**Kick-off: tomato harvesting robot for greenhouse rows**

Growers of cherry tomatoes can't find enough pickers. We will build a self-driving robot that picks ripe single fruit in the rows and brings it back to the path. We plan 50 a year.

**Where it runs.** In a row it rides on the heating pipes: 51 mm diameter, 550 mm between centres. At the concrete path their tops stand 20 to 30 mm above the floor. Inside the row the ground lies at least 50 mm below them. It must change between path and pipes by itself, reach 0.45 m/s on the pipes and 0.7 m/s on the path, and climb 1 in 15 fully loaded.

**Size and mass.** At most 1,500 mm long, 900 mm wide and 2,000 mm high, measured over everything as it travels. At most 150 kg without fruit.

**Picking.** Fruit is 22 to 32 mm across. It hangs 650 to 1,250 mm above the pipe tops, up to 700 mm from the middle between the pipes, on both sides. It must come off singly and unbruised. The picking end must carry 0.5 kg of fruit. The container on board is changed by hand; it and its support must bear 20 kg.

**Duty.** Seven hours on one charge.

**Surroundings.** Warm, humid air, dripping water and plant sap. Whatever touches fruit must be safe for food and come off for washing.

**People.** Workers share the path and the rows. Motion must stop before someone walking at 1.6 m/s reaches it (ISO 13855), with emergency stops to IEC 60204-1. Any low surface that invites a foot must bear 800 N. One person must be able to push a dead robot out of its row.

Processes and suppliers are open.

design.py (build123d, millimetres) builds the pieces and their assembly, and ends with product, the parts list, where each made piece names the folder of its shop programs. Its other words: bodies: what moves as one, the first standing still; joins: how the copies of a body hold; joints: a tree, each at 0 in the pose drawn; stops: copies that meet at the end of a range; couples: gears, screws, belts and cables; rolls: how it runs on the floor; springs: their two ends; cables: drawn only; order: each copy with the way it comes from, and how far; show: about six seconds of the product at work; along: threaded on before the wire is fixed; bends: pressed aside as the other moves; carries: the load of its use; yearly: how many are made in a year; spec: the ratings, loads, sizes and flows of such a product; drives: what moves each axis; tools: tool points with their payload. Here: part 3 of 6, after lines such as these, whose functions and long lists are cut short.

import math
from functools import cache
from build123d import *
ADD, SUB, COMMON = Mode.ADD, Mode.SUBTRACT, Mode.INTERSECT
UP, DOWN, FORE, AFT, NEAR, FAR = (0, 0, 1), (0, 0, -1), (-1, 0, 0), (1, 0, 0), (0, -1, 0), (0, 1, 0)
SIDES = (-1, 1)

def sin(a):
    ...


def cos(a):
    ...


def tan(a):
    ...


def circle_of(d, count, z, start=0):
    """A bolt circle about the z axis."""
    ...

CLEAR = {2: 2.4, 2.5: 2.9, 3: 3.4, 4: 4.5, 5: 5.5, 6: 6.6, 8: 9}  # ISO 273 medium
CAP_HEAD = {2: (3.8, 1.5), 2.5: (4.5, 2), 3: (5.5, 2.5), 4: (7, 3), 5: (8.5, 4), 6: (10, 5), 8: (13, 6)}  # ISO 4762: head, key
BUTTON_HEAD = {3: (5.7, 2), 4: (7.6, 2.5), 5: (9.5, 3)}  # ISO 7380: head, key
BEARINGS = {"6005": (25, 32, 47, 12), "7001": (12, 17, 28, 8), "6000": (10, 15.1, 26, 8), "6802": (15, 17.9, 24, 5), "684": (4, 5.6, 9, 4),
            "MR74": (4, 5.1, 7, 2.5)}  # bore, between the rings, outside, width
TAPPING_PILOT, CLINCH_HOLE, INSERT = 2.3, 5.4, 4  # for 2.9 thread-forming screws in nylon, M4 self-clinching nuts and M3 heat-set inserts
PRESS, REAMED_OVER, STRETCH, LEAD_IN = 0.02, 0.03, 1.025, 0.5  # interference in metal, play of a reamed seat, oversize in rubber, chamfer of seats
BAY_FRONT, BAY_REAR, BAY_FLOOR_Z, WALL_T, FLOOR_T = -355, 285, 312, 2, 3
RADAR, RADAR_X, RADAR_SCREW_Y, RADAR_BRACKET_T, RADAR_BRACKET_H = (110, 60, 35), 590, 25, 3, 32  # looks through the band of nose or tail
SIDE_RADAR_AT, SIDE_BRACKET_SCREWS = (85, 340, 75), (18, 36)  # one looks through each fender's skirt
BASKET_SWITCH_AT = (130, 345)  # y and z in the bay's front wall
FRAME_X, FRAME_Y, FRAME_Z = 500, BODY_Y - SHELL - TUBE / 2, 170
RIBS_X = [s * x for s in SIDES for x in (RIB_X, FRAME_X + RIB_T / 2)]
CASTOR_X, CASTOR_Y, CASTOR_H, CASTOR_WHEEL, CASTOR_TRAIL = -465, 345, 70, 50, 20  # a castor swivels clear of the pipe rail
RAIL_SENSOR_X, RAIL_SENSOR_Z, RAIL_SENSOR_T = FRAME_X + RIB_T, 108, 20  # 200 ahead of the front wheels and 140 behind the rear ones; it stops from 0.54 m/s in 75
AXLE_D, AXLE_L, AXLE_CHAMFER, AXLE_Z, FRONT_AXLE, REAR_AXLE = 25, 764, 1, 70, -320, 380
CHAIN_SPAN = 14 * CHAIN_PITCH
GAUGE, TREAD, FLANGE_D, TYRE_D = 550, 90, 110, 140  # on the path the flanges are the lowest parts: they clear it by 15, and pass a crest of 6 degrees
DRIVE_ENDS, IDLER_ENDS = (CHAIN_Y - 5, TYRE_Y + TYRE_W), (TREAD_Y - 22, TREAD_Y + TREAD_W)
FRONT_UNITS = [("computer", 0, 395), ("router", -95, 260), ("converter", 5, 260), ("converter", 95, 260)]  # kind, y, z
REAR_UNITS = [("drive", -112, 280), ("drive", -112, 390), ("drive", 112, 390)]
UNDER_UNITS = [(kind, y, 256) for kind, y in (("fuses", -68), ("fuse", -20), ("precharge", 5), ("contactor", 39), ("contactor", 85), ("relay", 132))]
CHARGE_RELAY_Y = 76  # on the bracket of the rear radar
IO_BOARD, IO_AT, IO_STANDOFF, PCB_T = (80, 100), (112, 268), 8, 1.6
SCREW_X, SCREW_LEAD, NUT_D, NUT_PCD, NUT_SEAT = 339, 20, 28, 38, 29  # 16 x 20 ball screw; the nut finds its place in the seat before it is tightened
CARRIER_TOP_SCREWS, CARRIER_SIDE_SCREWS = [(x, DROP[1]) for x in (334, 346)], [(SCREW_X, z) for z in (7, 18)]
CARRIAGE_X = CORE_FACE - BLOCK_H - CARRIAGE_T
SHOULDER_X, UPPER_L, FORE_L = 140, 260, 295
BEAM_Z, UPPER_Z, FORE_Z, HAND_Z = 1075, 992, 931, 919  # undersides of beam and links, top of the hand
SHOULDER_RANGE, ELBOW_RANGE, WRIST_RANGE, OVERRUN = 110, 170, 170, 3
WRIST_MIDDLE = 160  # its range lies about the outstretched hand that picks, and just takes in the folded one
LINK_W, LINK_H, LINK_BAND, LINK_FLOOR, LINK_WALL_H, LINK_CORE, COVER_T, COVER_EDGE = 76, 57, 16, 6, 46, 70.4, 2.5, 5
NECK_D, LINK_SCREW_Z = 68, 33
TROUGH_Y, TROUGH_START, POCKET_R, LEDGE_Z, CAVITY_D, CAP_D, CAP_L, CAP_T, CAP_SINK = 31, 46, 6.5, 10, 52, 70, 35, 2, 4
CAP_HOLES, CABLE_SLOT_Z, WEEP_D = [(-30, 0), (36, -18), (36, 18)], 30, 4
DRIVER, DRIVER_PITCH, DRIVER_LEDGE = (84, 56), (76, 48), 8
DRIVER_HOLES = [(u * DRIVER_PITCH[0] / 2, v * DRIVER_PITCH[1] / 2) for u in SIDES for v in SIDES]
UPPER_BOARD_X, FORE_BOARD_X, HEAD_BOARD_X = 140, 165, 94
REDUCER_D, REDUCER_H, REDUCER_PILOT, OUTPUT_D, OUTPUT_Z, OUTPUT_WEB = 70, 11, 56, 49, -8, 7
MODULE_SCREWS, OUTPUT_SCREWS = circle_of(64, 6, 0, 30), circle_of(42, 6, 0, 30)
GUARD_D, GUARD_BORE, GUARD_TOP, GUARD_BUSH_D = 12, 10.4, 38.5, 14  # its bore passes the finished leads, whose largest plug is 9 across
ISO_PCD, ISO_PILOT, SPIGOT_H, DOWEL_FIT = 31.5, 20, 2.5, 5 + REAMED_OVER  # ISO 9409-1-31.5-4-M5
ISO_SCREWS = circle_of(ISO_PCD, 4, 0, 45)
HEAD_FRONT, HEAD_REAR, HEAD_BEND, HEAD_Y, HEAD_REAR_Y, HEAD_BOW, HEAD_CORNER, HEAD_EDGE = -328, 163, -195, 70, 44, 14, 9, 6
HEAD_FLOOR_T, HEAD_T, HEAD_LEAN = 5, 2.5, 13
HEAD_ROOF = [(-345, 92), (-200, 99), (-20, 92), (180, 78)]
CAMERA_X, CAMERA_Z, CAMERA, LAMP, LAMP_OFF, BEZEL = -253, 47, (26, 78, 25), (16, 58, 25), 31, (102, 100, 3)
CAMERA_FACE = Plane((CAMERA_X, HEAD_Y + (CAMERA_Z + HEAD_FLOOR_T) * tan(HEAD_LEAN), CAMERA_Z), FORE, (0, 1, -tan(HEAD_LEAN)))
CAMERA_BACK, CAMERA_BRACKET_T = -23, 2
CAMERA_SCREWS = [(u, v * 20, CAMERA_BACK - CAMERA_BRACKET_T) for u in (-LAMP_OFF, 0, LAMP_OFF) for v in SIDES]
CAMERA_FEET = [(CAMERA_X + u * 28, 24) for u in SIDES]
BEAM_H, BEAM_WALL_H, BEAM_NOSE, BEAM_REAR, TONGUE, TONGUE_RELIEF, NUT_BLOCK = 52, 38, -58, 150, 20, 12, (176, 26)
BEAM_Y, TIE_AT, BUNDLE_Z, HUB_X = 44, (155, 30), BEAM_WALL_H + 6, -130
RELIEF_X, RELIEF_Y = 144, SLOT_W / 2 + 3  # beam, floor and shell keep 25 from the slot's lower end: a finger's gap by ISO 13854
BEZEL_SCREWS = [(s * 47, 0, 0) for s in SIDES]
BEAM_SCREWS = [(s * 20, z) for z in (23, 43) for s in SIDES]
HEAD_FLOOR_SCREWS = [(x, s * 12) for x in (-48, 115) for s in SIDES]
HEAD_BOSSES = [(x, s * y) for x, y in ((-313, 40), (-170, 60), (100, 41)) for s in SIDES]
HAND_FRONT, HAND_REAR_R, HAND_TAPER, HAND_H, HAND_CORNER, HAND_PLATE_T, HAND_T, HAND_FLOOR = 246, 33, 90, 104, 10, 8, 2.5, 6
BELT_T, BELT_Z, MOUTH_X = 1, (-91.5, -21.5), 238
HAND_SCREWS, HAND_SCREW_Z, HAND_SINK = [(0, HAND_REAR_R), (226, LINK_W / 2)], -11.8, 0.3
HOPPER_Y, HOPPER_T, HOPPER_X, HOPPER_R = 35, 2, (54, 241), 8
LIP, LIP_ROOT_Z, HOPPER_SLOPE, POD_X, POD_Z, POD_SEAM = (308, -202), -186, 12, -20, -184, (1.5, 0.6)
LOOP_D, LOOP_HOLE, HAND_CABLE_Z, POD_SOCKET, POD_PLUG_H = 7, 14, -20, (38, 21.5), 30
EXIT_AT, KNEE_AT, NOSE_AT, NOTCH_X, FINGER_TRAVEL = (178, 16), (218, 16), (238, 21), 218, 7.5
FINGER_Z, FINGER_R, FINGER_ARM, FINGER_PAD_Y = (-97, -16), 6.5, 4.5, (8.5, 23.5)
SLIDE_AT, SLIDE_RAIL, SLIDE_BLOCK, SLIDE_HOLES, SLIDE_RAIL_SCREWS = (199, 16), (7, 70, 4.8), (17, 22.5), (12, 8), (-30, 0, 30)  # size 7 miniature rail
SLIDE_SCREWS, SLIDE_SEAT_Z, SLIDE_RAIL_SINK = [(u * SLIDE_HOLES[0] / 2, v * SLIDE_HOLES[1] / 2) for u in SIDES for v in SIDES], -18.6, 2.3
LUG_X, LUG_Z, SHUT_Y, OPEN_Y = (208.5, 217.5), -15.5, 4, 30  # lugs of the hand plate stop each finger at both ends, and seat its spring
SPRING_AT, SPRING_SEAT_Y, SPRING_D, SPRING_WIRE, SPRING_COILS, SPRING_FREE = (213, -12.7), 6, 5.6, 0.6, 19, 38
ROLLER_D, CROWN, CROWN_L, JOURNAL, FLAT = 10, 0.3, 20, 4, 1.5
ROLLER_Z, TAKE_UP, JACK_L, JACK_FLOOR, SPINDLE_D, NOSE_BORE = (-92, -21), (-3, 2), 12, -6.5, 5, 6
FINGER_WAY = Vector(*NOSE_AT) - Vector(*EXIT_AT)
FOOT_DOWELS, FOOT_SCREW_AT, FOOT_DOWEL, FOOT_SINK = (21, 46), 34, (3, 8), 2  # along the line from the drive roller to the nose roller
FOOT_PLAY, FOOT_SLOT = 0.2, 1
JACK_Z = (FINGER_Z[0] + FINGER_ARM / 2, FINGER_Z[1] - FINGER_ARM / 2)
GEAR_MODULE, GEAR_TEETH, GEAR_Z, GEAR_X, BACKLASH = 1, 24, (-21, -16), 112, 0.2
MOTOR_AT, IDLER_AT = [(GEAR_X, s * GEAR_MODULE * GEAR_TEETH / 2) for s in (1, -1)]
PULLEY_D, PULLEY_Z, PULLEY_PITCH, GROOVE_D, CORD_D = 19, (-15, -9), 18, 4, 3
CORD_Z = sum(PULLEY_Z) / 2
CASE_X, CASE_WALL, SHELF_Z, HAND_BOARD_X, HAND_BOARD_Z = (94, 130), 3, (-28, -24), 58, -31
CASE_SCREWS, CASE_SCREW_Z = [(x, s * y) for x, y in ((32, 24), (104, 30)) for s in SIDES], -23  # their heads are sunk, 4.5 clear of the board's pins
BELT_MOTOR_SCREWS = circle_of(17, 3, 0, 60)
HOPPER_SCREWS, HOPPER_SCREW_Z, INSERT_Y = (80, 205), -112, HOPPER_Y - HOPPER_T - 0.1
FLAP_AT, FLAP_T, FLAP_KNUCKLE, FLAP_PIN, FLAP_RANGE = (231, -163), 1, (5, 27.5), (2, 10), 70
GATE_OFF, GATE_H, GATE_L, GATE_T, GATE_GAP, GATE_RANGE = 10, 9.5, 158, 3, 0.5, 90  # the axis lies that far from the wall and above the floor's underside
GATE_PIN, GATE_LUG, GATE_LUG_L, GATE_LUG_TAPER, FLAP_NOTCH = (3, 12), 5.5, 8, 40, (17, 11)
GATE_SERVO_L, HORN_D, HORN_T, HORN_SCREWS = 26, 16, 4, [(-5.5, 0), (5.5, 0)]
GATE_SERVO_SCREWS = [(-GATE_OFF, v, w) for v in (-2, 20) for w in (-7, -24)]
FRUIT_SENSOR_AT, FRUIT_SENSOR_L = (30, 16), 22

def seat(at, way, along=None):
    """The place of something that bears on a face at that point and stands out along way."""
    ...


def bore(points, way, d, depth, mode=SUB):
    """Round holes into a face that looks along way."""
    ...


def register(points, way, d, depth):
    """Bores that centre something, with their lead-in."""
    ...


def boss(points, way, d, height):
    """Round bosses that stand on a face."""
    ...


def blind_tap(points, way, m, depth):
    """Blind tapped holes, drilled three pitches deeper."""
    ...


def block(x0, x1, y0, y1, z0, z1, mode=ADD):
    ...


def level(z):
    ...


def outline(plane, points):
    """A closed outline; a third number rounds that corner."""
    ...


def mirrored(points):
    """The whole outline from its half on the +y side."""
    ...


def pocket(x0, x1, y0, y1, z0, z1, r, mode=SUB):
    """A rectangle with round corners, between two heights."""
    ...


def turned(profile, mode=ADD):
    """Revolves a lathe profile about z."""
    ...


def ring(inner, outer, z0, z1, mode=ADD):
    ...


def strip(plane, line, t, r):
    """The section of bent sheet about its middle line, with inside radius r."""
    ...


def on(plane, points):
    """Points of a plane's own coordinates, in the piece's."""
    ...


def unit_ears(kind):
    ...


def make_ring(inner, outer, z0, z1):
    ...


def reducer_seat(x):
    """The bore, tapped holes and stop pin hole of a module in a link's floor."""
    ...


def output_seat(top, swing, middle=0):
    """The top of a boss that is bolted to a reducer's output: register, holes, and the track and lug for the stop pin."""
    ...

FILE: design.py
def board_bay(x):
    """Sinks the trough under a driver board, which rests on the ledge at each end."""
    pocket(x - DRIVER[0] / 2 + DRIVER_LEDGE, x + DRIVER[0] / 2 - DRIVER_LEDGE, -TROUGH_Y, TROUGH_Y, LINK_FLOOR, LEDGE_Z, POCKET_R)
    blind_tap([(x + u, v, LEDGE_Z) for u, v in DRIVER_HOLES], UP, 3, 5.5)


# ================================================================ links, from the underside at the axis that drives them
def link_screws(length):
    return (75, length - 55)


def link_beam(length, top, neck, swing, board_x, band_end):
    with BuildSketch() as band:
        SlotCenterPoint((length / 2, 0), (0, 0), LINK_W)
        if band_end < length:  # the band runs out where the cover comes down round the joint
            for s in SIDES:
                add(outline(Plane.XY, [(band_end - 23, s * (LINK_CORE / 2 + 10)), (band_end - 3, s * LINK_CORE / 2, 8.5), (band_end + 80, s * LINK_CORE / 2), (band_end + 80, s * (LINK_CORE / 2 + 10))][::s]), mode=SUB)
            with Locations((band_end, 0)):
                Rectangle(100, 100, align=(Align.MIN, Align.CENTER), mode=SUB)
    extrude(band.sketch, LINK_BAND)
    with BuildSketch() as core:
        SlotCenterPoint((length / 2, 0), (0, 0), LINK_CORE)
        Circle(LINK_W / 2)
        fillet([v for v in core.vertices() if 0 < v.X < LINK_W / 2], 10)
    extrude(core.sketch, LINK_WALL_H)
    boss([(0, 0, 0)], UP, LINK_W, LINK_H)
    boss([(0, 0, 0)], UP, neck, top)
    output_seat(top, swing)
    # the trough, and the room of the next joint
    block(length - 14, length + 50, -50, 50, LINK_BAND if band_end > length else LINK_FLOOR, LINK_WALL_H, SUB)
    pocket(TROUGH_START, length, -TROUGH_Y, TROUGH_Y, LEDGE_Z, LINK_WALL_H, POCKET_R)
    pocket(TROUGH_START, board_x - DRIVER[0] / 2 - 1, -TROUGH_Y, TROUGH_Y, LINK_FLOOR, LEDGE_Z, POCKET_R)
    pocket(board_x + DRIVER[0] / 2 + 1, length, -TROUGH_Y, TROUGH_Y, LINK_FLOOR, LEDGE_Z, POCKET_R)
    bore([(length, 0, LINK_WALL_H)], UP, REDUCER_D + 1, LINK_WALL_H - LINK_FLOOR)
    board_bay(board_x)
    bore([(x, 0, LINK_FLOOR) for x in (board_x, board_x + DRIVER[0] / 2 + 10)], UP, WEEP_D, LINK_FLOOR)  # drains; the first basin drains through the cap
    reducer_seat(length)
    # from below: the room for the output screws, the cables' way into the trough, and the cap's seat
    bore([(0, 0, 0)], DOWN, CAVITY_D, top - 1 - OUTPUT_WEB)
    pocket(0, TROUGH_START + 16, -8, 8, 0, CABLE_SLOT_Z, POCKET_R)
    with BuildSketch() as recess:
        SlotCenterPoint((CAP_L / 2, 0), (0, 0), CAP_D + 0.6)
    extrude(recess.sketch, CAP_SINK, mode=SUB)
    blind_tap([(x, y, CAP_SINK) for x, y in CAP_HOLES], DOWN, 3, 7)
    for s in SIDES:
        bore([(x, s * LINK_CORE / 2, LINK_SCREW_Z) for x in link_screws(length)], (0, s, 0), 3, LINK_CORE / 2 - TROUGH_Y)


UPPER_BAND_END = UPPER_L - 24


def make_upper_beam():
    with BuildPart() as beam:
        link_beam(UPPER_L, BEAM_Z - 1 - UPPER_Z, NECK_D, SHOULDER_RANGE, UPPER_BOARD_X, UPPER_BAND_END)
    return beam.part


def make_forearm_beam():
    with BuildPart() as beam:
        link_beam(FORE_L, UPPER_Z - 1 - FORE_Z, LINK_W, ELBOW_RANGE, FORE_BOARD_X, FORE_L + LINK_W)
    return beam.part


def link_cover(length, low):
    """Open toward its boss, so that it comes off with the arm in place."""
    for wall, mode in ((0, ADD), (COVER_T, SUB)):
        with BuildSketch(level(low)) as plan:
            SlotCenterPoint((length / 2, 0), (0, 0), LINK_W - 2 * wall)
        form = extrude(plan.sketch, LINK_H - wall - low, mode=Mode.PRIVATE)
        add(form.fillet(COVER_EDGE - wall, form.edges().group_by(Axis.Z)[-1]), mode=mode)
    for s in SIDES:
        boss([(x, s * LINK_CORE / 2, LINK_SCREW_Z) for x in link_screws(length)], (0, s, 0), 10, 1)
        bore([(x, s * LINK_W / 2, LINK_SCREW_Z) for x in link_screws(length)], (0, s, 0), 3.8, (LINK_W - LINK_CORE) / 2)
    block(-50, 20, -50, 50, 0, LINK_H, SUB)
    bore([(0, 0, LINK_H)], UP, LINK_W + 1, LINK_H)


def make_upper_cover():
    with BuildPart() as cover:
        link_cover(UPPER_L, 0)
        block(-50, UPPER_BAND_END + 0.3, -50, 50, 0, LINK_BAND + 0.2, SUB)
    return cover.part


def make_forearm_cover():
    with BuildPart() as cover:
        link_cover(FORE_L, LINK_BAND + 0.2)
    return cover.part


def make_link_cap():
    with BuildPart() as cap:
        with BuildSketch():
            SlotCenterPoint((CAP_L / 2, 0), (0, 0), CAP_D)
        extrude(amount=CAP_T)
        bore([(x, y, CAP_T) for x, y in CAP_HOLES], UP, CLEAR[3], CAP_T)
        bore([(CAP_L + 15, 0, CAP_T)], UP, WEEP_D, CAP_T)
    return cap.part


TOOL_FLANGE_T = FORE_Z - 1 - HAND_Z


def make_tool_flange():
    with BuildPart() as disc:
        boss([(0, 0, 0)], UP, NECK_D, TOOL_FLANGE_T)
        output_seat(TOOL_FLANGE_T, WRIST_RANGE, WRIST_MIDDLE)
        web = TOOL_FLANGE_T - 1 - OUTPUT_WEB
        bore(OUTPUT_SCREWS, DOWN, 6, web)
        register([(0, 0, 0)], DOWN, ISO_PILOT, web)
        bore(ISO_SCREWS, DOWN, 5, TOOL_FLANGE_T)
        bore([(ISO_PCD / 2, 0, 0)], DOWN, DOWEL_FIT, TOOL_FLANGE_T)
    return disc.part


# ================================================================ camera head
def make_head_beam():
    """Carries the shoulder, reaches through the mast's slot and holds the ball nut."""
    rear, nut, side = CARRIAGE_X - SHOULDER_X, SCREW_X - SHOULDER_X, LINK_CORE / 2
    plan = [(BEAM_NOSE, BEAM_Y, 20), (35, BEAM_Y, 20), (55, side, 20), (BEAM_REAR, side, 8), (BEAM_REAR, TONGUE / 2, POCKET_R), (NUT_BLOCK[0], TONGUE / 2, POCKET_R), (NUT_BLOCK[0], NUT_BLOCK[1], 4), (rear, NUT_BLOCK[1])]
    with BuildPart() as beam:
        extrude(outline(Plane.XY, mirrored(plan)), BEAM_H)
        block(BEAM_NOSE, -20, -50, 50, LINK_FLOOR, BEAM_H, SUB)
        bore([(0, 0, BEAM_H)], UP, REDUCER_D + 2, BEAM_H - LINK_FLOOR)
        block(BEAM_NOSE, nut, -50, 50, BEAM_WALL_H, BEAM_H, SUB)
        block(RELIEF_X, NUT_BLOCK[0], -50, 50, 0, TONGUE_RELIEF, SUB)
        pocket(0, HEAD_BOARD_X + DRIVER[0] / 2 + 4, -TROUGH_Y, TROUGH_Y, LEDGE_Z, BEAM_H, POCKET_R)
        pocket(0, HEAD_BOARD_X - DRIVER[0] / 2 - 1, -TROUGH_Y, TROUGH_Y, LINK_FLOOR, LEDGE_Z, POCKET_R)
        board_bay(HEAD_BOARD_X)
        reducer_seat(0)
        bore([(x, y, 0) for x, y in HEAD_FLOOR_SCREWS], DOWN, 4, LINK_FLOOR)
        register([(nut, 0, 0)], DOWN, NUT_SEAT, BEAM_H)
        blind_tap([(nut + x, y, 0) for x, y, _ in circle_of(NUT_PCD, 4, 0, 45)], DOWN, 5, 12)
        blind_tap([(rear, y, z) for y, z in BEAM_SCREWS], AFT, 5, 11)
        blind_tap([(x - SHOULDER_X, -NUT_BLOCK[1], z) for x, z in CARRIER_SIDE_SCREWS], NEAR, 4, 6.5)
        bore([(TIE_AT[0], TONGUE, TIE_AT[1])], FAR, CLEAR[4], 2 * TONGUE)
    return beam.part


def make_cable_tie():
    """Holds the cables down on the tongue."""
    with BuildPart() as tie:
        for t, mode in ((1, ADD), (0, SUB)):
            loop = mirrored([(TIE_AT[1] + 1.35 - t, TONGUE / 2 + 0.8 + t, 0.5 + t), (BUNDLE_Z + 6.5 + t, TONGUE / 2 + 0.8 + t, 6.5 + t)])
            extrude(outline(Plane.YZ.offset(TIE_AT[0]), [(y, z, r) for z, y, r in loop]), 1.25, both=True, mode=mode)
    return tie.part


def head_plan(z, wall):
    side, rear = HEAD_Y + (z + HEAD_FLOOR_T) * tan(HEAD_LEAN) - wall, HEAD_REAR_Y - wall
    corner = HEAD_FRONT + HEAD_BOW + wall
    with BuildSketch(level(z)) as plan:
        with BuildLine():
            ThreePointArc((corner, -side), (HEAD_FRONT + wall, 0), (corner, side))
            Polyline(*mirrored([(corner, side), (HEAD_BEND, side), (HEAD_REAR - wall, rear)]))
        make_face()
        fillet(plan.vertices(), HEAD_CORNER - wall)
    return plan.sketch


@cache
def head_body(wall):
    with BuildPart() as body:
        loft([head_plan(-HEAD_FLOOR_T - wall, wall), head_plan(110, wall)], ruled=True)
        with BuildSketch(Plane.XZ):
            with BuildLine():
                roof = Spline(*[(x, z - wall) for x, z in HEAD_ROOF])
                Polyline(roof @ 1, (HEAD_ROOF[-1][0], 130), (HEAD_ROOF[0][0], 130), roof @ 0)
            make_face()
        extrude(amount=120, both=True, mode=SUB)
        fillet(body.faces().sort_by(Axis.Z)[-1].edges(), HEAD_EDGE - wall)
    return body.part


def make_head_shell():
    with BuildPart() as lugs:
        for x, y in HEAD_BOSSES:
            if x < CAMERA_X:
                pocket(x - 16, x + 4.5, y - 4.5, y + 4.5, 0, 14, 4, ADD)
            else:
                pocket(x - 4.5, x + 4.5, *sorted((y - math.copysign(4.5, y), y + math.copysign(16, y))), 0, 14, 4, ADD)
        add(head_body(HEAD_T / 2), mode=COMMON)
    with BuildPart() as shell:
        add(head_body(0))
        add(head_body(HEAD_T), mode=SUB)
        add(lugs.part)
        bore([(x, y, 0) for x, y in HEAD_BOSSES], DOWN, TAPPING_PILOT, 11)
        for s in SIDES:
            way, points = Vector(0, s * cos(HEAD_LEAN), -sin(HEAD_LEAN)), [Vector(p.X, s * p.Y, p.Z) for p in on(CAMERA_FACE, BEZEL_SCREWS)]
            boss([p - way for p in points], -way, 7.5, 8.5)
            bore(points, way, TAPPING_PILOT, 8)
            block(CAMERA_X - 43, CAMERA_X + 43, s * 55, s * 110, -10, 88, SUB)
        block(HEAD_REAR - 6, HEAD_REAR + 1, -TONGUE / 2 - 3, TONGUE / 2 + 3, -10, BUNDLE_Z + 10, SUB)
        block(HEAD_REAR - 6, HEAD_REAR + 1, -RELIEF_Y, RELIEF_Y, -10, TONGUE_RELIEF, SUB)
    return shell.part


def make_head_floor():
    with BuildPart() as floor:
        extrude(head_plan(-HEAD_FLOOR_T, HEAD_T + 0.5), HEAD_FLOOR_T)
        bore([(0, 0, 0)], UP, NECK_D + 2, HEAD_FLOOR_T)
        pocket(RELIEF_X - 3, HEAD_REAR + 10, -RELIEF_Y, RELIEF_Y, -HEAD_FLOOR_T, 0, 3)
        bore([(x, y, 0) for x, y in HEAD_FLOOR_SCREWS], UP, CLEAR[4], HEAD_FLOOR_T)
        bore([(x, y, 0) for x, y in HEAD_BOSSES], UP, CLEAR[3], HEAD_FLOOR_T)
        bore([(x, s * y, 0) for x, y in CAMERA_FEET for s in SIDES], UP, 4, HEAD_FLOOR_T)
        bore([(HUB_X + v, 0, 0) for _, v in unit_ears("hub")], UP, 4, HEAD_FLOOR_T)
    return floor.part


def make_camera_bracket():
    t = CAMERA_BRACKET_T
    top = CAMERA_FACE.from_local_coords((0, 33, CAMERA_BACK - t / 2))
    heel = top.Y - (top.Z - t / 2) * tan(HEAD_LEAN)
    with BuildPart() as bracket:
        extrude(strip(Plane.YZ.offset(CAMERA_X), [(CAMERA_FEET[0][1] - 9, t / 2), (heel, t / 2), (top.Y, top.Z)], t, t), LAMP_OFF + 9, both=True)
        bore(on(CAMERA_FACE, CAMERA_SCREWS), -CAMERA_FACE.z_dir, CLEAR[3], t)
        bore([(x, y, t) for x, y in CAMERA_FEET], UP, CLEAR[4], t)
        bore(on(CAMERA_FACE, [(u, 0, CAMERA_BACK) for u in (-LAMP_OFF, 0, LAMP_OFF)]), CAMERA_FACE.z_dir, 10, t)  # for the plugs
    return bracket.part


def optic(size, r):
    pocket(-size[0] / 2, size[0] / 2, -size[1] / 2, size[1] / 2, 0, size[2], r, ADD)
    bore([(0, v * 20, 0) for v in SIDES], DOWN, 3, 6)
    boss([(0, 0, 0)], DOWN, 8, 8)  # plug


def make_camera():
    with BuildPart() as camera:
        optic(CAMERA, 8)
        for v, d in ((-26, 11), (-8, 7), (8, 9), (26, 11)):  # stereo pair, projector and colour lens
            bore([(0, v, CAMERA[2])], UP, d, 1)
    return camera.part


def make_lamp():
    with BuildPart() as lamp:
        optic(LAMP, 5)
    return lamp.part


def make_camera_bezel():
    with BuildPart() as bezel:
        pocket(-BEZEL[0] / 2, BEZEL[0] / 2, -BEZEL[1] / 2, BEZEL[1] / 2, 0, BEZEL[2], 8, ADD)
        chamfer(bezel.faces().sort_by(Axis.Z)[-1].edges(), 1.2)
        for u, size, r in ((-LAMP_OFF, LAMP, 5), (0, CAMERA, 8), (LAMP_OFF, LAMP, 5)):
            pocket(u - size[0] / 2 - 0.7, u + size[0] / 2 + 0.7, -size[1] / 2 - 0.7, size[1] / 2 + 0.7, 0, BEZEL[2], r + 0.7)
        bore(BEZEL_SCREWS, DOWN, CLEAR[3], BEZEL[2])
    return bezel.part


# ================================================================ hand
def hand_plan(z, wall=0):
    side, rear = LINK_W / 2 - wall, HAND_REAR_R - wall
    with BuildSketch(level(z)) as plan:
        Polygon(*mirrored([(0, rear), (HAND_TAPER, side), (HAND_FRONT - wall, side)])[::-1], align=None)
        fillet(plan.vertices().group_by(Axis.X)[-1], HAND_CORNER - wall)
        Circle(rear)
    return plan.sketch


def hand_screw(x, y, side):
    return x, side * (y - HAND_SINK), HAND_SCREW_Z


def make_hand_plate():
    """Carries all of the hand's works, which are built up on its underside."""
    under = -HAND_PLATE_T
    with BuildPart() as plate:
        for s in SIDES:  # lugs that take the housing's screws; the front ones stop the fingers and seat their springs
            block(-5, 5, s * 20, s * LINK_W, LUG_Z, under)
            block(LUG_X[0], HAND_SCREWS[1][0] + 6, s * OPEN_Y, s * LINK_W, LUG_Z, under)
        extrude(hand_plan(LUG_Z, HAND_T + 0.2), -LUG_Z, mode=COMMON)
        block(*LUG_X, -SHUT_Y, SHUT_Y, LUG_Z, under)
        extrude(hand_plan(under), HAND_PLATE_T)
        extrude(outline(Plane.XY, mirrored([(HAND_FRONT + 1, 12), (NOTCH_X, 4.2, 3.2)])), under, dir=UP, mode=SUB)  # the stalk runs into this notch
        turned([(0, 0), (ISO_PILOT - 0.03, 0), (ISO_PILOT - 0.03, SPIGOT_H, 0.3), (0, SPIGOT_H)])
        bore([(0, 0, SPIGOT_H)], UP, GUARD_D, HAND_PLATE_T + SPIGOT_H)
        bore(ISO_SCREWS, UP, CLEAR[5], HAND_PLATE_T)
        bore([(ISO_PCD / 2, 0, 0)], UP, 5 - PRESS, HAND_PLATE_T)
        bore([(*IDLER_AT, 0)], UP, JOURNAL - PRESS, HAND_PLATE_T)
        bore([(x, y, 0) for x, y in CASE_SCREWS], UP, 3, HAND_PLATE_T)
        bore([(SLIDE_AT[0], y, 0) for y in SLIDE_RAIL_SCREWS], UP, 2, HAND_PLATE_T)
        for s in SIDES:
            bore([hand_screw(x, y, s) for x, y in HAND_SCREWS], (0, s, 0), 3, 14)
    return plate.part


def make_hand_housing():
    """A plain shell: it comes off downward, with the hopper, when fingers and belts are washed."""
    floor, top, inner, front = HAND_FLOOR - HAND_H, -HAND_PLATE_T, LINK_W / 2 - HAND_T, CASE_X[1]
    with BuildPart() as housing:
        extrude(hand_plan(-HAND_H), HAND_H - HAND_PLATE_T)
        extrude(hand_plan(floor, HAND_T), HAND_H, mode=SUB)
        block(MOUTH_X, HAND_FRONT + 1, -LINK_W, LINK_W, floor, top, SUB)
        block(front - HAND_T, front, -inner - 1, inner + 1, floor, SHELF_Z[0] - 0.3)  # keeps the fruit from motor and board
        drop = [(front + 1, 27, 5), (HOPPER_SCREWS[1] - 15, 27, 5), (HOPPER_SCREWS[1] - 10, 22, 5), (HAND_FRONT + 1, 22)]
        extrude(outline(level(floor), mirrored(drop)[::-1]), HAND_FLOOR, dir=DOWN, mode=SUB)  # the fruit falls through here
        bore([(0, 0, floor)], UP, WEEP_D, HAND_FLOOR)
        bore([(-HAND_REAR_R - 1, 0, HAND_CABLE_Z)], FORE, LOOP_HOLE, HAND_T + 2)
        for s in SIDES:
            screws = [hand_screw(x, y, s) for x, y in HAND_SCREWS]
            bore(screws, (0, -s, 0), BUTTON_HEAD[3][0] + 0.5, 1)
            bore(screws, (0, s, 0), CLEAR[3], HAND_T)
            for x in HOPPER_SCREWS:  # lugs for the hopper
                block(x - 7, x + 7, s * INSERT_Y, s * (INSERT_Y - 9), -HAND_H, HOPPER_SCREW_Z - 6)
            bore([(x, s * INSERT_Y, HOPPER_SCREW_Z) for x in HOPPER_SCREWS], (0, s, 0), INSERT, 6)
    return housing.part

def make_gear_case():
    """Carries the motor, shuts the gears in against the hand plate, and roofs the driver board."""
    (low, high), (rear, front), top = SHELF_Z, CASE_X, -HAND_PLATE_T
    feet = [(HAND_BOARD_X + u, v, HAND_BOARD_Z) for u, v in DRIVER_HOLES]
    with BuildPart() as case:
        block(HAND_BOARD_X - DRIVER[0] / 2, front, -LINK_W, LINK_W, low, high)
        block(rear, rear + CASE_WALL, -LINK_W, LINK_W, high, top)
        block(front - CASE_WALL, front, -LINK_W, LINK_W, high, PULLEY_Z[0] - 0.5)
        extrude(hand_plan(low, HAND_T + 0.3), -low, mode=COMMON)
        boss([(x, y, high) for x, y in CASE_SCREWS], UP, 10, top - high)
        bore([(x, y, top) for x, y in CASE_SCREWS], UP, CLEAR[3], top - low)
        bore([(x, y, low) for x, y in CASE_SCREWS], DOWN, BUTTON_HEAD[3][0] + 0.7, CASE_SCREW_Z - low)
        bore([(*MOTOR_AT, high)], UP, 13.3, high - low)
        bore([(MOTOR_AT[0] + x, MOTOR_AT[1] + y, high) for x, y, _ in BELT_MOTOR_SCREWS], UP, CLEAR[2], high - low)
        boss([(*IDLER_AT, high)], UP, 9, GEAR_Z[0] - 0.2 - high)
        bore([(*IDLER_AT, GEAR_Z[0])], UP, JOURNAL + 0.4, 5)
        boss(feet, UP, 7, high + 3 - HAND_BOARD_Z)
        bore(feet, DOWN, TAPPING_PILOT, 9)
    return case.part


def make_slide_rail():
    with BuildPart() as rail:
        extrude(outline(Plane.XZ, slide_section(0)), SLIDE_RAIL[1] / 2, both=True)
        holes = [(0, y, -HAND_PLATE_T - SLIDE_RAIL[2]) for y in SLIDE_RAIL_SCREWS]
        bore(holes, DOWN, CLEAR[2], SLIDE_RAIL[2])
        bore(holes, DOWN, 4.2, SLIDE_RAIL_SINK)
    return rail.part


def slide_section(gap):
    """The miniature rail that hangs under the hand plate."""
    half, top, high = SLIDE_RAIL[0] / 2 + gap, -HAND_PLATE_T, SLIDE_RAIL[2]
    return [(x, z) for z, x in mirrored([(top, half), (top - 2.4 - gap, half), (top - 3.2, half - 0.7), (top - 4 + gap, half), (top - high - gap, half)])]


def make_slide_block():
    width, length = SLIDE_BLOCK
    with BuildPart() as slider:
        block(-width / 2, width / 2, -length / 2, length / 2, FINGER_Z[1], -HAND_PLATE_T - 1.5)
        extrude(outline(Plane.XZ, slide_section(0.03)), length, both=True, mode=SUB)
        bore([(u, v, FINGER_Z[1]) for u, v in SLIDE_SCREWS], DOWN, 2, 3)
    return slider.part


def finger_plan(z, r):
    """What lies within r of the rollers and the knee of the left finger."""
    with BuildSketch(level(z)) as plan:
        Polygon(EXIT_AT, KNEE_AT, NOSE_AT, align=None)
        offset(amount=r)
    return plan.sketch


def on_finger(u, z, side=1):
    """The point that far from the drive roller toward the nose roller."""
    p = Vector(*EXIT_AT) + FINGER_WAY.normalized() * u
    return p.X, side * p.Y, z


def spindle_slot(plane, z):
    """The slot in which one end of the nose roller's spindle slides, and the hole of its jack screw; the plane's x runs along the finger."""
    with BuildSketch(plane.offset(z)) as slot, Locations((FINGER_WAY.length + sum(TAKE_UP) / 2, 0)):
        SlotCenterToCenter(TAKE_UP[1] - TAKE_UP[0], JOURNAL + 0.2)
    extrude(slot.sketch, FINGER_ARM / 2, both=True, mode=SUB)
    bore(on(plane, [(FINGER_WAY.length + FINGER_R, 0, z)]), plane.x_dir, 2.2, FINGER_R - JACK_FLOOR)


def make_left_finger():
    """Its arm holds the rollers' upper ends, and the shoe under it backs the belt."""
    (low, high), (x, z) = (FINGER_Z[0] + FINGER_ARM, FINGER_Z[1]), SPRING_AT
    with BuildPart() as finger:
        extrude(finger_plan(low, ROLLER_D / 2), high - low)
        block(EXIT_AT[0] + ROLLER_D / 2 + 1, NOSE_AT[0] + TAKE_UP[0] - ROLLER_D / 2 - 0.5, 0, LINK_W, low, high, COMMON)
        extrude(finger_plan(high - FINGER_ARM, FINGER_R), FINGER_ARM)
        pocket(SLIDE_AT[0] - 9, LUG_X[1], *FINGER_PAD_Y, high - FINGER_ARM, high, 1, ADD)
        bore([(*EXIT_AT, high)], UP, BEARINGS["684"][2] + REAMED_OVER, FINGER_ARM)
        spindle_slot(Plane((*EXIT_AT, 0), FINGER_WAY, UP), JACK_Z[1])
        bore([on_finger(u, low) for u in FOOT_DOWELS], DOWN, FOOT_DOWEL[0] - REAMED_OVER, FOOT_DOWEL[1] - 2)
        bore([on_finger(FOOT_SCREW_AT, low)], DOWN, INSERT, 6)
        block(*LUG_X, SHUT_Y, OPEN_Y - FINGER_TRAVEL, high - 1, -HAND_PLATE_T - 0.5)
        bore([(x, OPEN_Y, z)], FAR, SPRING_D + 0.6, OPEN_Y - SPRING_SEAT_Y)
        screws = [(SLIDE_AT[0] + u, SLIDE_AT[1] + v, SLIDE_SEAT_Z) for u, v in SLIDE_SCREWS]
        bore(screws, UP, CAP_HEAD[2][0] + 0.6, SLIDE_SEAT_Z - low)
        bore(screws, DOWN, CLEAR[2], high - SLIDE_SEAT_Z)
        for u, v in SLIDE_SCREWS:  # along the shoe the key's ways lie open
            half, middle = CAP_HEAD[2][0] / 2 + 0.3, Vector(*SLIDE_AT) + (u, v)
            block(middle.X - half, middle.X + half, middle.Y, middle.Y + v, low, high - FINGER_ARM, SUB)
    return finger.part


def make_right_finger():
    with BuildPart() as finger:
        add(mirror(make_left_finger(), Plane.XZ, mode=Mode.PRIVATE))
    return finger.part


def make_finger_foot():
    """Holds the rollers' lower ends. One screw frees it, and the slack belt then slides off downward."""
    low = FINGER_Z[0]
    with BuildPart() as foot:
        with BuildSketch(level(low)):
            SlotCenterPoint((FINGER_WAY.length / 2, 0), (0, 0), 2 * FINGER_R)
        extrude(amount=FINGER_ARM)
        bore([(0, 0, low)], DOWN, BEARINGS["684"][2] + REAMED_OVER, FINGER_ARM)
        spindle_slot(Plane.XY, JACK_Z[0])
        bore([(FOOT_DOWELS[0], 0, low)], DOWN, FOOT_DOWEL[0] + FOOT_PLAY, FINGER_ARM)
        with BuildSketch(level(low)):  # the far dowel only sets the direction
            with Locations((FOOT_DOWELS[1], 0)):
                SlotCenterToCenter(FOOT_SLOT, FOOT_DOWEL[0] + FOOT_PLAY)
        extrude(amount=FINGER_ARM, mode=SUB)
        bore([(FOOT_SCREW_AT, 0, low)], DOWN, CLEAR[3], FINGER_ARM)
        bore([(FOOT_SCREW_AT, 0, low)], DOWN, BUTTON_HEAD[3][0] + 0.7, FOOT_SINK)
    return foot.part


def make_finger_spring():
    return make_ring(SPRING_D - 2 * SPRING_WIRE, SPRING_D, 0, OPEN_Y - SPRING_SEAT_Y)


DRIVE_BEARING_Z = (FINGER_Z[0], FINGER_Z[1] - BEARINGS["684"][3])
NOSE_BEARING_Z = (ROLLER_Z[0], ROLLER_Z[1] - BEARINGS["MR74"][3])
NOSE_SHOULDERS = (NOSE_BEARING_Z[0] + BEARINGS["MR74"][3], NOSE_BEARING_Z[1])
DRIVE_SHOULDERS = (DRIVE_BEARING_Z[0] + BEARINGS["684"][3], DRIVE_BEARING_Z[1])
NOSE_SEAT = BEARINGS["MR74"][2] - PRESS / 2
CROWNED = [(ROLLER_D - CROWN, ROLLER_Z[0], 0.2), (ROLLER_D, ROLLER_Z[0] + CROWN_L), (ROLLER_D, ROLLER_Z[1] - CROWN_L), (ROLLER_D - CROWN, ROLLER_Z[1], 0.2)]
DRIVE_ROLLER_PROFILE = [(0, FINGER_Z[0]), (JOURNAL, FINGER_Z[0], 0.3), (JOURNAL, DRIVE_SHOULDERS[0]), (5.4, DRIVE_SHOULDERS[0]), (5.4, ROLLER_Z[0]), *CROWNED,
                        (5.4, ROLLER_Z[1]), (5.4, DRIVE_SHOULDERS[1]), (JOURNAL, DRIVE_SHOULDERS[1]), (JOURNAL, PULLEY_Z[1], 0.3), (0, PULLEY_Z[1])]
NOSE_ROLLER_PROFILE = [(NOSE_BORE, NOSE_SHOULDERS[0]), (NOSE_SEAT, NOSE_SHOULDERS[0]), (NOSE_SEAT, ROLLER_Z[0], 0.2), *CROWNED,
                       (NOSE_SEAT, ROLLER_Z[1], 0.2), (NOSE_SEAT, NOSE_SHOULDERS[1]), (NOSE_BORE, NOSE_SHOULDERS[1])]
SPINDLE_END = JOURNAL - PRESS  # the inner rings slide on it
SPINDLE_PROFILE = [(0, FINGER_Z[0]), (SPINDLE_END, FINGER_Z[0], 0.3), (SPINDLE_END, NOSE_SHOULDERS[0] + 0.05), (SPINDLE_D, NOSE_SHOULDERS[0] + 0.05),
                   (SPINDLE_D, NOSE_SHOULDERS[1] - 0.05), (SPINDLE_END, NOSE_SHOULDERS[1] - 0.05), (SPINDLE_END, FINGER_Z[1], 0.3), (0, FINGER_Z[1])]


def make_drive_roller():
    """Its middle is finely knurled, to grip the belt's knitted back."""
    with BuildPart() as roller:
        turned(DRIVE_ROLLER_PROFILE)
        block(FLAT, JOURNAL, -JOURNAL, JOURNAL, PULLEY_Z[0], 0, SUB)
    return roller.part


def make_nose_roller():
    with BuildPart() as roller:
        turned(NOSE_ROLLER_PROFILE)
    return roller.part


def make_nose_spindle():
    """Stands still."""
    with BuildPart() as spindle:
        turned(SPINDLE_PROFILE)
        bore([(JOURNAL / 2, 0, z) for z in JACK_Z], AFT, 2, JOURNAL)
    return spindle.part


def flatted_bore():
    """The bore for a 4 mm shaft with a flat, and play for the retaining compound."""
    with BuildSketch() as hole:
        Circle(JOURNAL / 2 + REAMED_OVER)
        split(bisect_by=Plane.YZ.offset(FLAT + REAMED_OVER), keep=Keep.BOTTOM)
    return hole.sketch


def spur_gear(teeth):
    """Involute teeth of 20 degrees, one of them on +x."""
    pitch = GEAR_MODULE * teeth / 2
    base, root, tip = pitch * cos(20), pitch - 1.25 * GEAR_MODULE, pitch + GEAR_MODULE

    def flank(r, k, s):
        lean = math.degrees(math.acos(min(base / r, 1)))
        half = 90 / teeth - math.degrees(BACKLASH / 2 / pitch - tan(20) + tan(lean)) - 20 + lean
        return r * cos(360 * k / teeth + s * half), r * sin(360 * k / teeth + s * half)

    radii = (root, pitch - 0.3 * GEAR_MODULE, tip)
    with BuildSketch(level(GEAR_Z[0])) as face:
        with BuildLine():
            for k in range(teeth):
                ThreePointArc(*[flank(r, k, -1) for r in radii])
                Line(flank(tip, k, -1), flank(tip, k, 1))
                ThreePointArc(*[flank(r, k, 1) for r in radii[::-1]])
                Line(flank(root, k, 1), flank(root, k + 1, -1))
        make_face()
    extrude(face.sketch, GEAR_Z[1] - GEAR_Z[0])


def pulley(low):
    """A pulley for a round belt, from that height up."""
    ring(0, PULLEY_D, low, PULLEY_Z[1])
    with Locations((0, 0, CORD_Z)):
        Torus((PULLEY_PITCH - CORD_D + GROOVE_D) / 2, GROOVE_D / 2, mode=SUB)


def make_roller_pulley():
    with BuildPart() as wheel:
        pulley(PULLEY_Z[0])
        extrude(flatted_bore(), PULLEY_Z[0], mode=SUB)
    return wheel.part


def make_motor_gear():
    with BuildPart() as gear:
        spur_gear(GEAR_TEETH)
        pulley(GEAR_Z[1])
        extrude(flatted_bore(), GEAR_Z[0], mode=SUB)
    return gear.part


IDLER_BORE = JOURNAL + 0.1


def make_idler_gear():
    with BuildPart() as gear:
        spur_gear(GEAR_TEETH)
        pulley(GEAR_Z[1])
        bore([(0, 0, 0)], UP, IDLER_BORE, -GEAR_Z[0])
    return gear.part


CORD_SPAN = Vector(*EXIT_AT) - Vector(*MOTOR_AT)


def make_round_belt():
    """Drawn as it sits, stretched by 8 %. The finger's travel stretches it by 1 % more."""
    with BuildPart() as belt:
        with BuildSketch(mode=Mode.PRIVATE) as run:
            SlotCenterPoint((CORD_SPAN.length / 2, 0), (0, 0), PULLEY_PITCH)
        with BuildSketch(Plane((0, -PULLEY_PITCH / 2, 0), z_dir=AFT)):
            Circle(CORD_D / 2)
        sweep(path=run.sketch.face().outer_wire())
    return belt.part


def make_belt():
    """The left finger's, drawn as it sits, stretched by 1.5 %: 15 N in each run. The right one is the same belt turned over."""
    high = BELT_Z[1] - BELT_Z[0]
    with BuildPart() as belt:
        extrude(finger_plan(-high / 2, ROLLER_D / 2 + BELT_T), high)
        extrude(finger_plan(-high / 2, ROLLER_D / 2), high, mode=SUB)
    return belt.part


def make_belt_motor():
    with BuildPart() as motor:
        turned([(0, -62), (22, -62, 1), (22, 0), (13, 0), (13, 2), (4.1, 2), (4.1, -12), (0, -12)])
        bore(BELT_MOTOR_SCREWS, UP, 2, 5.5)
    return motor.part


def make_belt_motor_shaft():
    with BuildPart() as shaft:
        boss([(0, 0, -11.9)], UP, JOURNAL, 11.9 + CORD_Z - SHELF_Z[0])
        block(FLAT, JOURNAL, -JOURNAL, JOURNAL, GEAR_Z[0] - SHELF_Z[0], -SHELF_Z[0], SUB)
    return shaft.part


def hopper_floor(x):
    return LIP[1] - 5 - (LIP[0] - x) * tan(HOPPER_SLOPE)


SEAM_FOOT_X = HOPPER_X[0] + (POD_Z - hopper_floor(HOPPER_X[0])) * sin(HOPPER_SLOPE) * cos(HOPPER_SLOPE)
POD_JOINT = Plane((SEAM_FOOT_X, 0, hopper_floor(SEAM_FOOT_X)), FAR, (1, 0, tan(HOPPER_SLOPE)))  # the seam between chute and pod: x runs across, y up from the floor and z along it
CHUTE_Y = HOPPER_Y - HOPPER_T
GATE_PLANE = Plane(POD_JOINT.from_local_coords((GATE_OFF - CHUTE_Y, GATE_H)), FAR, POD_JOINT.z_dir)  # the gate, its servo and its sensor are drawn about its axis
CHEEK_Z = HOPPER_T / 2 + GATE_GAP
SERVO_Z, LUG_START, LUG_END = CHEEK_Z - HORN_T, GATE_L + GATE_GAP, GATE_L + GATE_GAP + GATE_LUG_L


def hopper_body(wall):
    """A tower on a sloping trough, which reaches out in front as the lip and behind as the gate's pod."""
    side, (rear, front) = HOPPER_Y - wall, HOPPER_X
    with BuildPart() as body:
        pocket(rear + wall, front - wall, -side, side, -300, -HAND_H, HOPPER_R - wall, ADD)
        if wall:
            profile = [(POD_X + wall, -300), (LIP[0] + 1, -300), (LIP[0] + 1, LIP_ROOT_Z + 20), (front - 20, LIP_ROOT_Z + 20), (front - 20, POD_Z - wall), (POD_X + wall, POD_Z - wall)]
        else:
            profile = [(POD_X, -300), (LIP[0], -300), LIP, (front - 10, LIP_ROOT_Z + 2), (front - 10, POD_Z), (POD_X, POD_Z)]
        extrude(outline(Plane.XZ, profile), side, both=True)
        r = HOPPER_R - 3 - wall
        extrude(outline(POD_JOINT, [(-side, wall, r), (side, wall, r), (side, 300), (-side, 300)]), 400, both=True, mode=COMMON)
    return body.part


def make_hopper():
    way, near = GATE_PLANE.z_dir, 2 * CHUTE_Y - GATE_OFF
    with BuildPart() as bulkhead:
        extrude(outline(POD_JOINT, [(-HOPPER_Y, 0), (HOPPER_Y, 0), (HOPPER_Y, 90), (-HOPPER_Y, 90)]), HOPPER_T / 2, both=True)
        block(POD_X, HOPPER_X[1], -HOPPER_Y, HOPPER_Y, -300, POD_Z, COMMON)
        add(hopper_body(0), mode=COMMON)
        with BuildSketch(GATE_PLANE), Locations((0, -GATE_H)):  # the servo's horn comes up this slot
            SlotCenterToCenter(2 * GATE_H, HORN_D + 2 * GATE_GAP, rotation=90)
        extrude(amount=HOPPER_T, both=True, mode=SUB)
    with BuildPart() as hopper:
        add(hopper_body(0))
        add(hopper_body(HOPPER_T), mode=SUB)
        # open below, for the gate and its servo
        extrude(outline(GATE_PLANE.offset(-75), [(-GATE_OFF, -GATE_H - 1), (near, -GATE_H - 1), (near, 0), (-GATE_OFF, 0)]), 75 + LUG_START, mode=SUB)
        add(bulkhead.part)
        # the lug of the gate's pin runs out into the wall, so that fruit from the lip rolls past it
        lug = [(LUG_START, -GATE_OFF), (LUG_END + GATE_LUG_TAPER, -GATE_OFF), (LUG_END, GATE_LUG), (LUG_START, GATE_LUG)]
        extrude(outline(Plane(GATE_PLANE.origin, way, GATE_PLANE.y_dir).offset(1.5 - GATE_H), lug), GATE_H + GATE_LUG - 1.5)
        bore(on(GATE_PLANE, [(0, 0, LUG_END)]), way, GATE_PIN[0] - 0.05, GATE_LUG_L)  # as sintered, for a spring pin
        bore(on(GATE_PLANE, [(0, 0, LUG_END)]), -way, GATE_PIN[0] + 0.5, GATE_LUG_TAPER)
        bore(on(GATE_PLANE, GATE_SERVO_SCREWS), FAR, CLEAR[2], HOPPER_T)
        bore(on(GATE_PLANE, [(*FRUIT_SENSOR_AT, HOPPER_T / 2)]), way, 12.4, HOPPER_T)
        for s in SIDES:
            bore([(x, s * HOPPER_Y, HOPPER_SCREW_Z) for x in HOPPER_SCREWS], (0, s, 0), CLEAR[3], HOPPER_T)
        bore([(*POD_SOCKET, POD_Z)], UP, 12.4, HOPPER_T)
        (width, depth), (x, z) = POD_SEAM, FLAP_AT
        for s in SIDES:  # the seam between chute and pod, square to the floor
            extrude(outline(POD_JOINT, [(s * HOPPER_Y, 76), (s * (HOPPER_Y - depth), 76), (s * (HOPPER_Y - depth), -1), (s * HOPPER_Y, -1)]), width / 2, both=True, mode=SUB)
        for s in SIDES:  # the flap's bosses, and the ledges that stop it outward
            boss([(x, s * CHUTE_Y, z)], (0, -s, 0), 7, CHUTE_Y - FLAP_KNUCKLE[1] - 0.5)
            bore([(x, s * HOPPER_Y, z)], (0, s, 0), FLAP_PIN[0] - 0.05, FLAP_PIN[1])  # as sintered, for spring pins
            block(x + FLAP_T / 2, x + 3, s * CHUTE_Y, s * (CHUTE_Y - 3), z - 10, z - 42)
    return hopper.part


def make_flap():
    """Hangs behind the lip, about its axis: fruit rolls in under it, and can't roll out again. One corner is cut away for the gate's pivot."""
    (d, half), side, (wide, high) = FLAP_KNUCKLE, CHUTE_Y - 0.7, FLAP_NOTCH
    low = hopper_floor(FLAP_AT[0]) + HOPPER_T + 3 - FLAP_AT[1]
    blade = [(half, 0), (half, -d), (side, -d), (side, low, 3), (wide + high - side, low, 3), (wide - side, low + high, 3), (-side, low + high), (-side, -d), (-half, -d), (-half, 0)]
    with BuildPart() as flap:
        extrude(outline(Plane.YZ, blade), FLAP_T / 2, both=True)
        boss([(0, -half, 0)], FAR, d, 2 * half)
        for s in SIDES:
            bore([(0, s * half, 0)], (0, s, 0), FLAP_PIN[0] + 0.4, 4)
    return flap.part


def make_pod_socket():
    """An M12 panel socket, IEC 61076-2-101, with the loop's plug on it."""
    with BuildPart() as socket:
        turned([(0, -9), (12, -9), (12, 0), (16, 0), (16, 3), (12, 3), (12, 6), (15, 6, 0.5), (15, 16, 0.5), (13, 16), (10, POD_PLUG_H), (0, POD_PLUG_H)])
    return socket.part


def make_fruit_sensor():
    """Looks along the gate from the bulkhead. If fruit is left after unloading, the lift shakes the hopper, and picking waits."""
    with BuildPart() as sensor:
        turned([(0, -FRUIT_SENSOR_L), (12, -FRUIT_SENSOR_L, 0.5), (12, 0), (15, 0), (15, 1.5, 1), (0, 1.5)])
    return sensor.part


def make_gate_servo():
    with BuildPart() as servo:
        pocket(-GATE_OFF, GATE_OFF, -GATE_H, 34 - GATE_H, SERVO_Z - GATE_SERVO_L, SERVO_Z, 2, ADD)
        bore(GATE_SERVO_SCREWS, FORE, 2, 5.5)
        bore([(0, 0, SERVO_Z)], UP, 6.1, 8)
    return servo.part


def make_gate_horn():
    with BuildPart() as horn:
        boss([(0, 0, CHEEK_Z)], DOWN, HORN_D, HORN_T - 0.1)
        boss([(0, 0, SERVO_Z + 0.1)], DOWN, 6, 8)
        bore([(u, v, CHEEK_Z) for u, v in HORN_SCREWS], UP, 2, HORN_T - 0.1)
    return horn.part


def make_gate():
    near, top = 2 * CHUTE_Y - GATE_OFF - GATE_GAP, GATE_T - GATE_H
    with BuildPart() as gate:
        extrude(outline(level(CHEEK_Z), [(0, -GATE_H), (near, -GATE_H, 2), (near, top), (0, top)]), GATE_L - CHEEK_Z)
        with BuildSketch(level(CHEEK_Z)):  # its far edge keeps inside the circle that the wall allows
            Circle(GATE_H)
            split(bisect_by=Plane.XZ.offset(-top))
        extrude(amount=GATE_L - CHEEK_Z)
        ramp = [(HOPPER_T - GATE_H, GATE_L), (top, GATE_L - 20), (top, GATE_L)]  # from the lip's thinner floor
        extrude(outline(Plane.YZ.offset(GATE_LUG), ramp), near, dir=AFT, mode=SUB)
        boss([(0, 0, CHEEK_Z)], UP, 2 * GATE_H, GATE_T)  # cheeks for horn and pin
        extrude(outline(level(CHEEK_Z), [(0, top), (40, top), (0, GATE_LUG)]), GATE_T)
        pocket(-GATE_LUG, GATE_LUG, top - 1, GATE_LUG, GATE_L - GATE_T, GATE_L, 1, ADD)
        bore([(u, v, CHEEK_Z) for u, v in HORN_SCREWS], DOWN, CLEAR[2], GATE_T)
        bore([(0, 0, GATE_L)], UP, GATE_PIN[0] + 0.4, GATE_T)
    return gate.part


def grommet(cable_d, hole):
    with BuildPart() as bush:
        turned([(cable_d, -3), (hole * STRETCH, -3, 0.3), (hole * STRETCH, 0), (hole + 2, 0), (hole + 2, 1.2, 0.4), (cable_d, 1.2)])
    return bush.part


# ================================================================ standard parts
def shank_and_socket(m, length, key, head_h):
    turned([(0, -length), (m, -length, 0.12 * m), (m, 0), (0, 0)])
    with BuildSketch(level(head_h)) as socket:
        RegularPolygon(key / 2, 6, major_radius=False)
    extrude(socket.sketch, -0.55 * head_h, mode=SUB)


@cache
def cap_screw(m, length):
    head, key = CAP_HEAD[m]
    with BuildPart() as screw:
        turned([(0, 0), (head, 0), (head, m, 0.1 * m), (0, m)])
        shank_and_socket(m, length, key, m)
    return screw.part


@cache
def button_screw(m, length):
    head, key = BUTTON_HEAD[m]
    with BuildPart() as screw:
        turned([(0, 0), (head, 0), (head, 0.08 * m), (0.9 * head, 0.22 * m), (0.55 * head, 0.55 * m), (0, 0.55 * m)])
        shank_and_socket(m, length, key, 0.55 * m)
    return screw.part


@cache
def tapping_screw(length):
    with BuildPart() as screw:
        turned([(0, -length), (0.6, -length), (2.9, 2.3 - length), (2.9, 0), (5.5, 0), (5.5, 1.4), (3.6, 2.4), (0, 2.4)])
        block(-1.4, 1.4, -0.3, 0.3, 1.2, 2.4, SUB)
        block(-0.3, 0.3, -1.4, 1.4, 1.2, 2.4, SUB)
    return screw.part


def pin(d, length):
    with BuildPart() as dowel:
        turned([(0, 0), (d, 0, 0.1 * d), (d, length, 0.1 * d), (0, length)])
    return dowel.part


def spring_pin(d, length):
    with BuildPart() as tube:
        turned([(0.6 * d, 0), (d, 0, 0.1 * d), (d, length, 0.1 * d), (0.6 * d, length)])
    return tube.part


def set_screw(m, length):
    with BuildPart() as screw:
        shank_and_socket(m, length, m / 2, 0.01)
    return screw.part


def hex_bolt(m, length, flats, height):
    with BuildPart() as bolt:
        turned([(0, -length), (m, -length, 0.12 * m), (m, 0), (0, 0)])
        with BuildSketch():
            RegularPolygon(flats / 2, 6, major_radius=False)
        extrude(amount=height)
    return bolt.part


@cache
def make_clinch_nut():
    with BuildPart() as nut:
        turned([(4, -0.9), (CLINCH_HOLE, -0.9), (CLINCH_HOLE, 0), (7.9, 0), (7.9, 2), (4, 2)])
    return nut.part


def hex_nut(m, flats, height):
    with BuildPart() as nut:
        with BuildSketch():
            RegularPolygon(flats / 2, 6, major_radius=False)
            Circle(m / 2, mode=SUB)
        extrude(amount=height)
    return nut.part


def make_nylon_nut():
    with BuildPart() as nut:
        add(hex_nut(8, 13, 6.8))
        turned([(8, 6.8), (12.2, 6.8), (12.2, 9.2, 0.9), (8, 9.2)])
    return nut.part


def raceway(size, play):
    inner, between, _, width = BEARINGS[size]
    return [(d + play, share * width) for d, share in ((between, 0), (between, 0.4), ((inner + between) / 2, 0.5), (between, 0.6), (between, 1))]


@cache
def inner_ring(size):
    inner, _, _, width = BEARINGS[size]
    with BuildPart() as race:
        turned([(inner, 0, 0.2), *raceway(size, 0), (inner, width, 0.2)])
    return race.part


@cache
def outer_ring(size):
    _, _, outer, width = BEARINGS[size]
    with BuildPart() as race:
        turned([(outer, 0, 0.3), (outer, width, 0.3), *raceway(size, 0.1)[::-1]])
    return race.part


# ================================================================ places
HERE, TURNED = Location(), Rot(0, 0, 180)
ENDS = (HERE, TURNED)  # nose and tail; right and left fender
MOTOR_X = REAR_AXLE - CHAIN_SPAN
DRIVE_WHEELS = [seat((REAR_AXLE, 0, AXLE_Z), (0, s, 0), AFT) for s in SIDES]
IDLE_WHEELS = [seat((FRONT_AXLE, 0, AXLE_Z), (0, s, 0), AFT) for s in SIDES]
WHEELS = [(w, DRIVE_ENDS) for w in DRIVE_WHEELS] + [(w, IDLER_ENDS) for w in IDLE_WHEELS]
GEARMOTORS = [seat((MOTOR_X, 0, AXLE_Z), (0, s, 0), (0, 0, -s)) for s in SIDES]
CASTORS = [Pos(CASTOR_X, s * CASTOR_Y) for s in SIDES]
RIBS, END_RIBS = ([end * Pos(s * x, 0) for end in ENDS for s in SIDES] for x in RIBS_X[2:])
RAIL_SENSORS = [end * seat((RAIL_SENSOR_X, GAUGE / 2, RAIL_SENSOR_Z), AFT, FAR) for end in ENDS]  # rear, front
SIDE_RADARS = [seat((SIDE_RADAR_AT[0], s * SIDE_RADAR_AT[1], SIDE_RADAR_AT[2]), (0, s, 0), AFT) for s in SIDES]
RADARS = [*[end * seat((-RADAR_X, 0, FRAME_Z), FORE, NEAR) for end in ENDS], *SIDE_RADARS]  # front, rear, left, right
BASKET_SWITCH = seat((BAY_FRONT, *BASKET_SWITCH_AT), AFT, FAR)
FRONT_PANEL, REAR_PANEL, UNDER_PANEL = (BAY_FRONT - WALL_T, FORE, NEAR), (BAY_REAR + WALL_T, AFT, FAR), (BAY_REAR, FORE, NEAR)
UNIT_PLACES = [(kind, seat((x, y, z), way, along)) for (x, way, along), units in ((FRONT_PANEL, FRONT_UNITS), (REAR_PANEL, REAR_UNITS), (UNDER_PANEL, UNDER_UNITS)) for kind, y, z in units]
IO_PLACE = seat((BAY_REAR + WALL_T + IO_STANDOFF, *IO_AT), AFT, FAR)
CHARGE_RELAY = seat((RADAR_X - RADAR_BRACKET_T, CHARGE_RELAY_Y, FRAME_Z), FORE, UP)
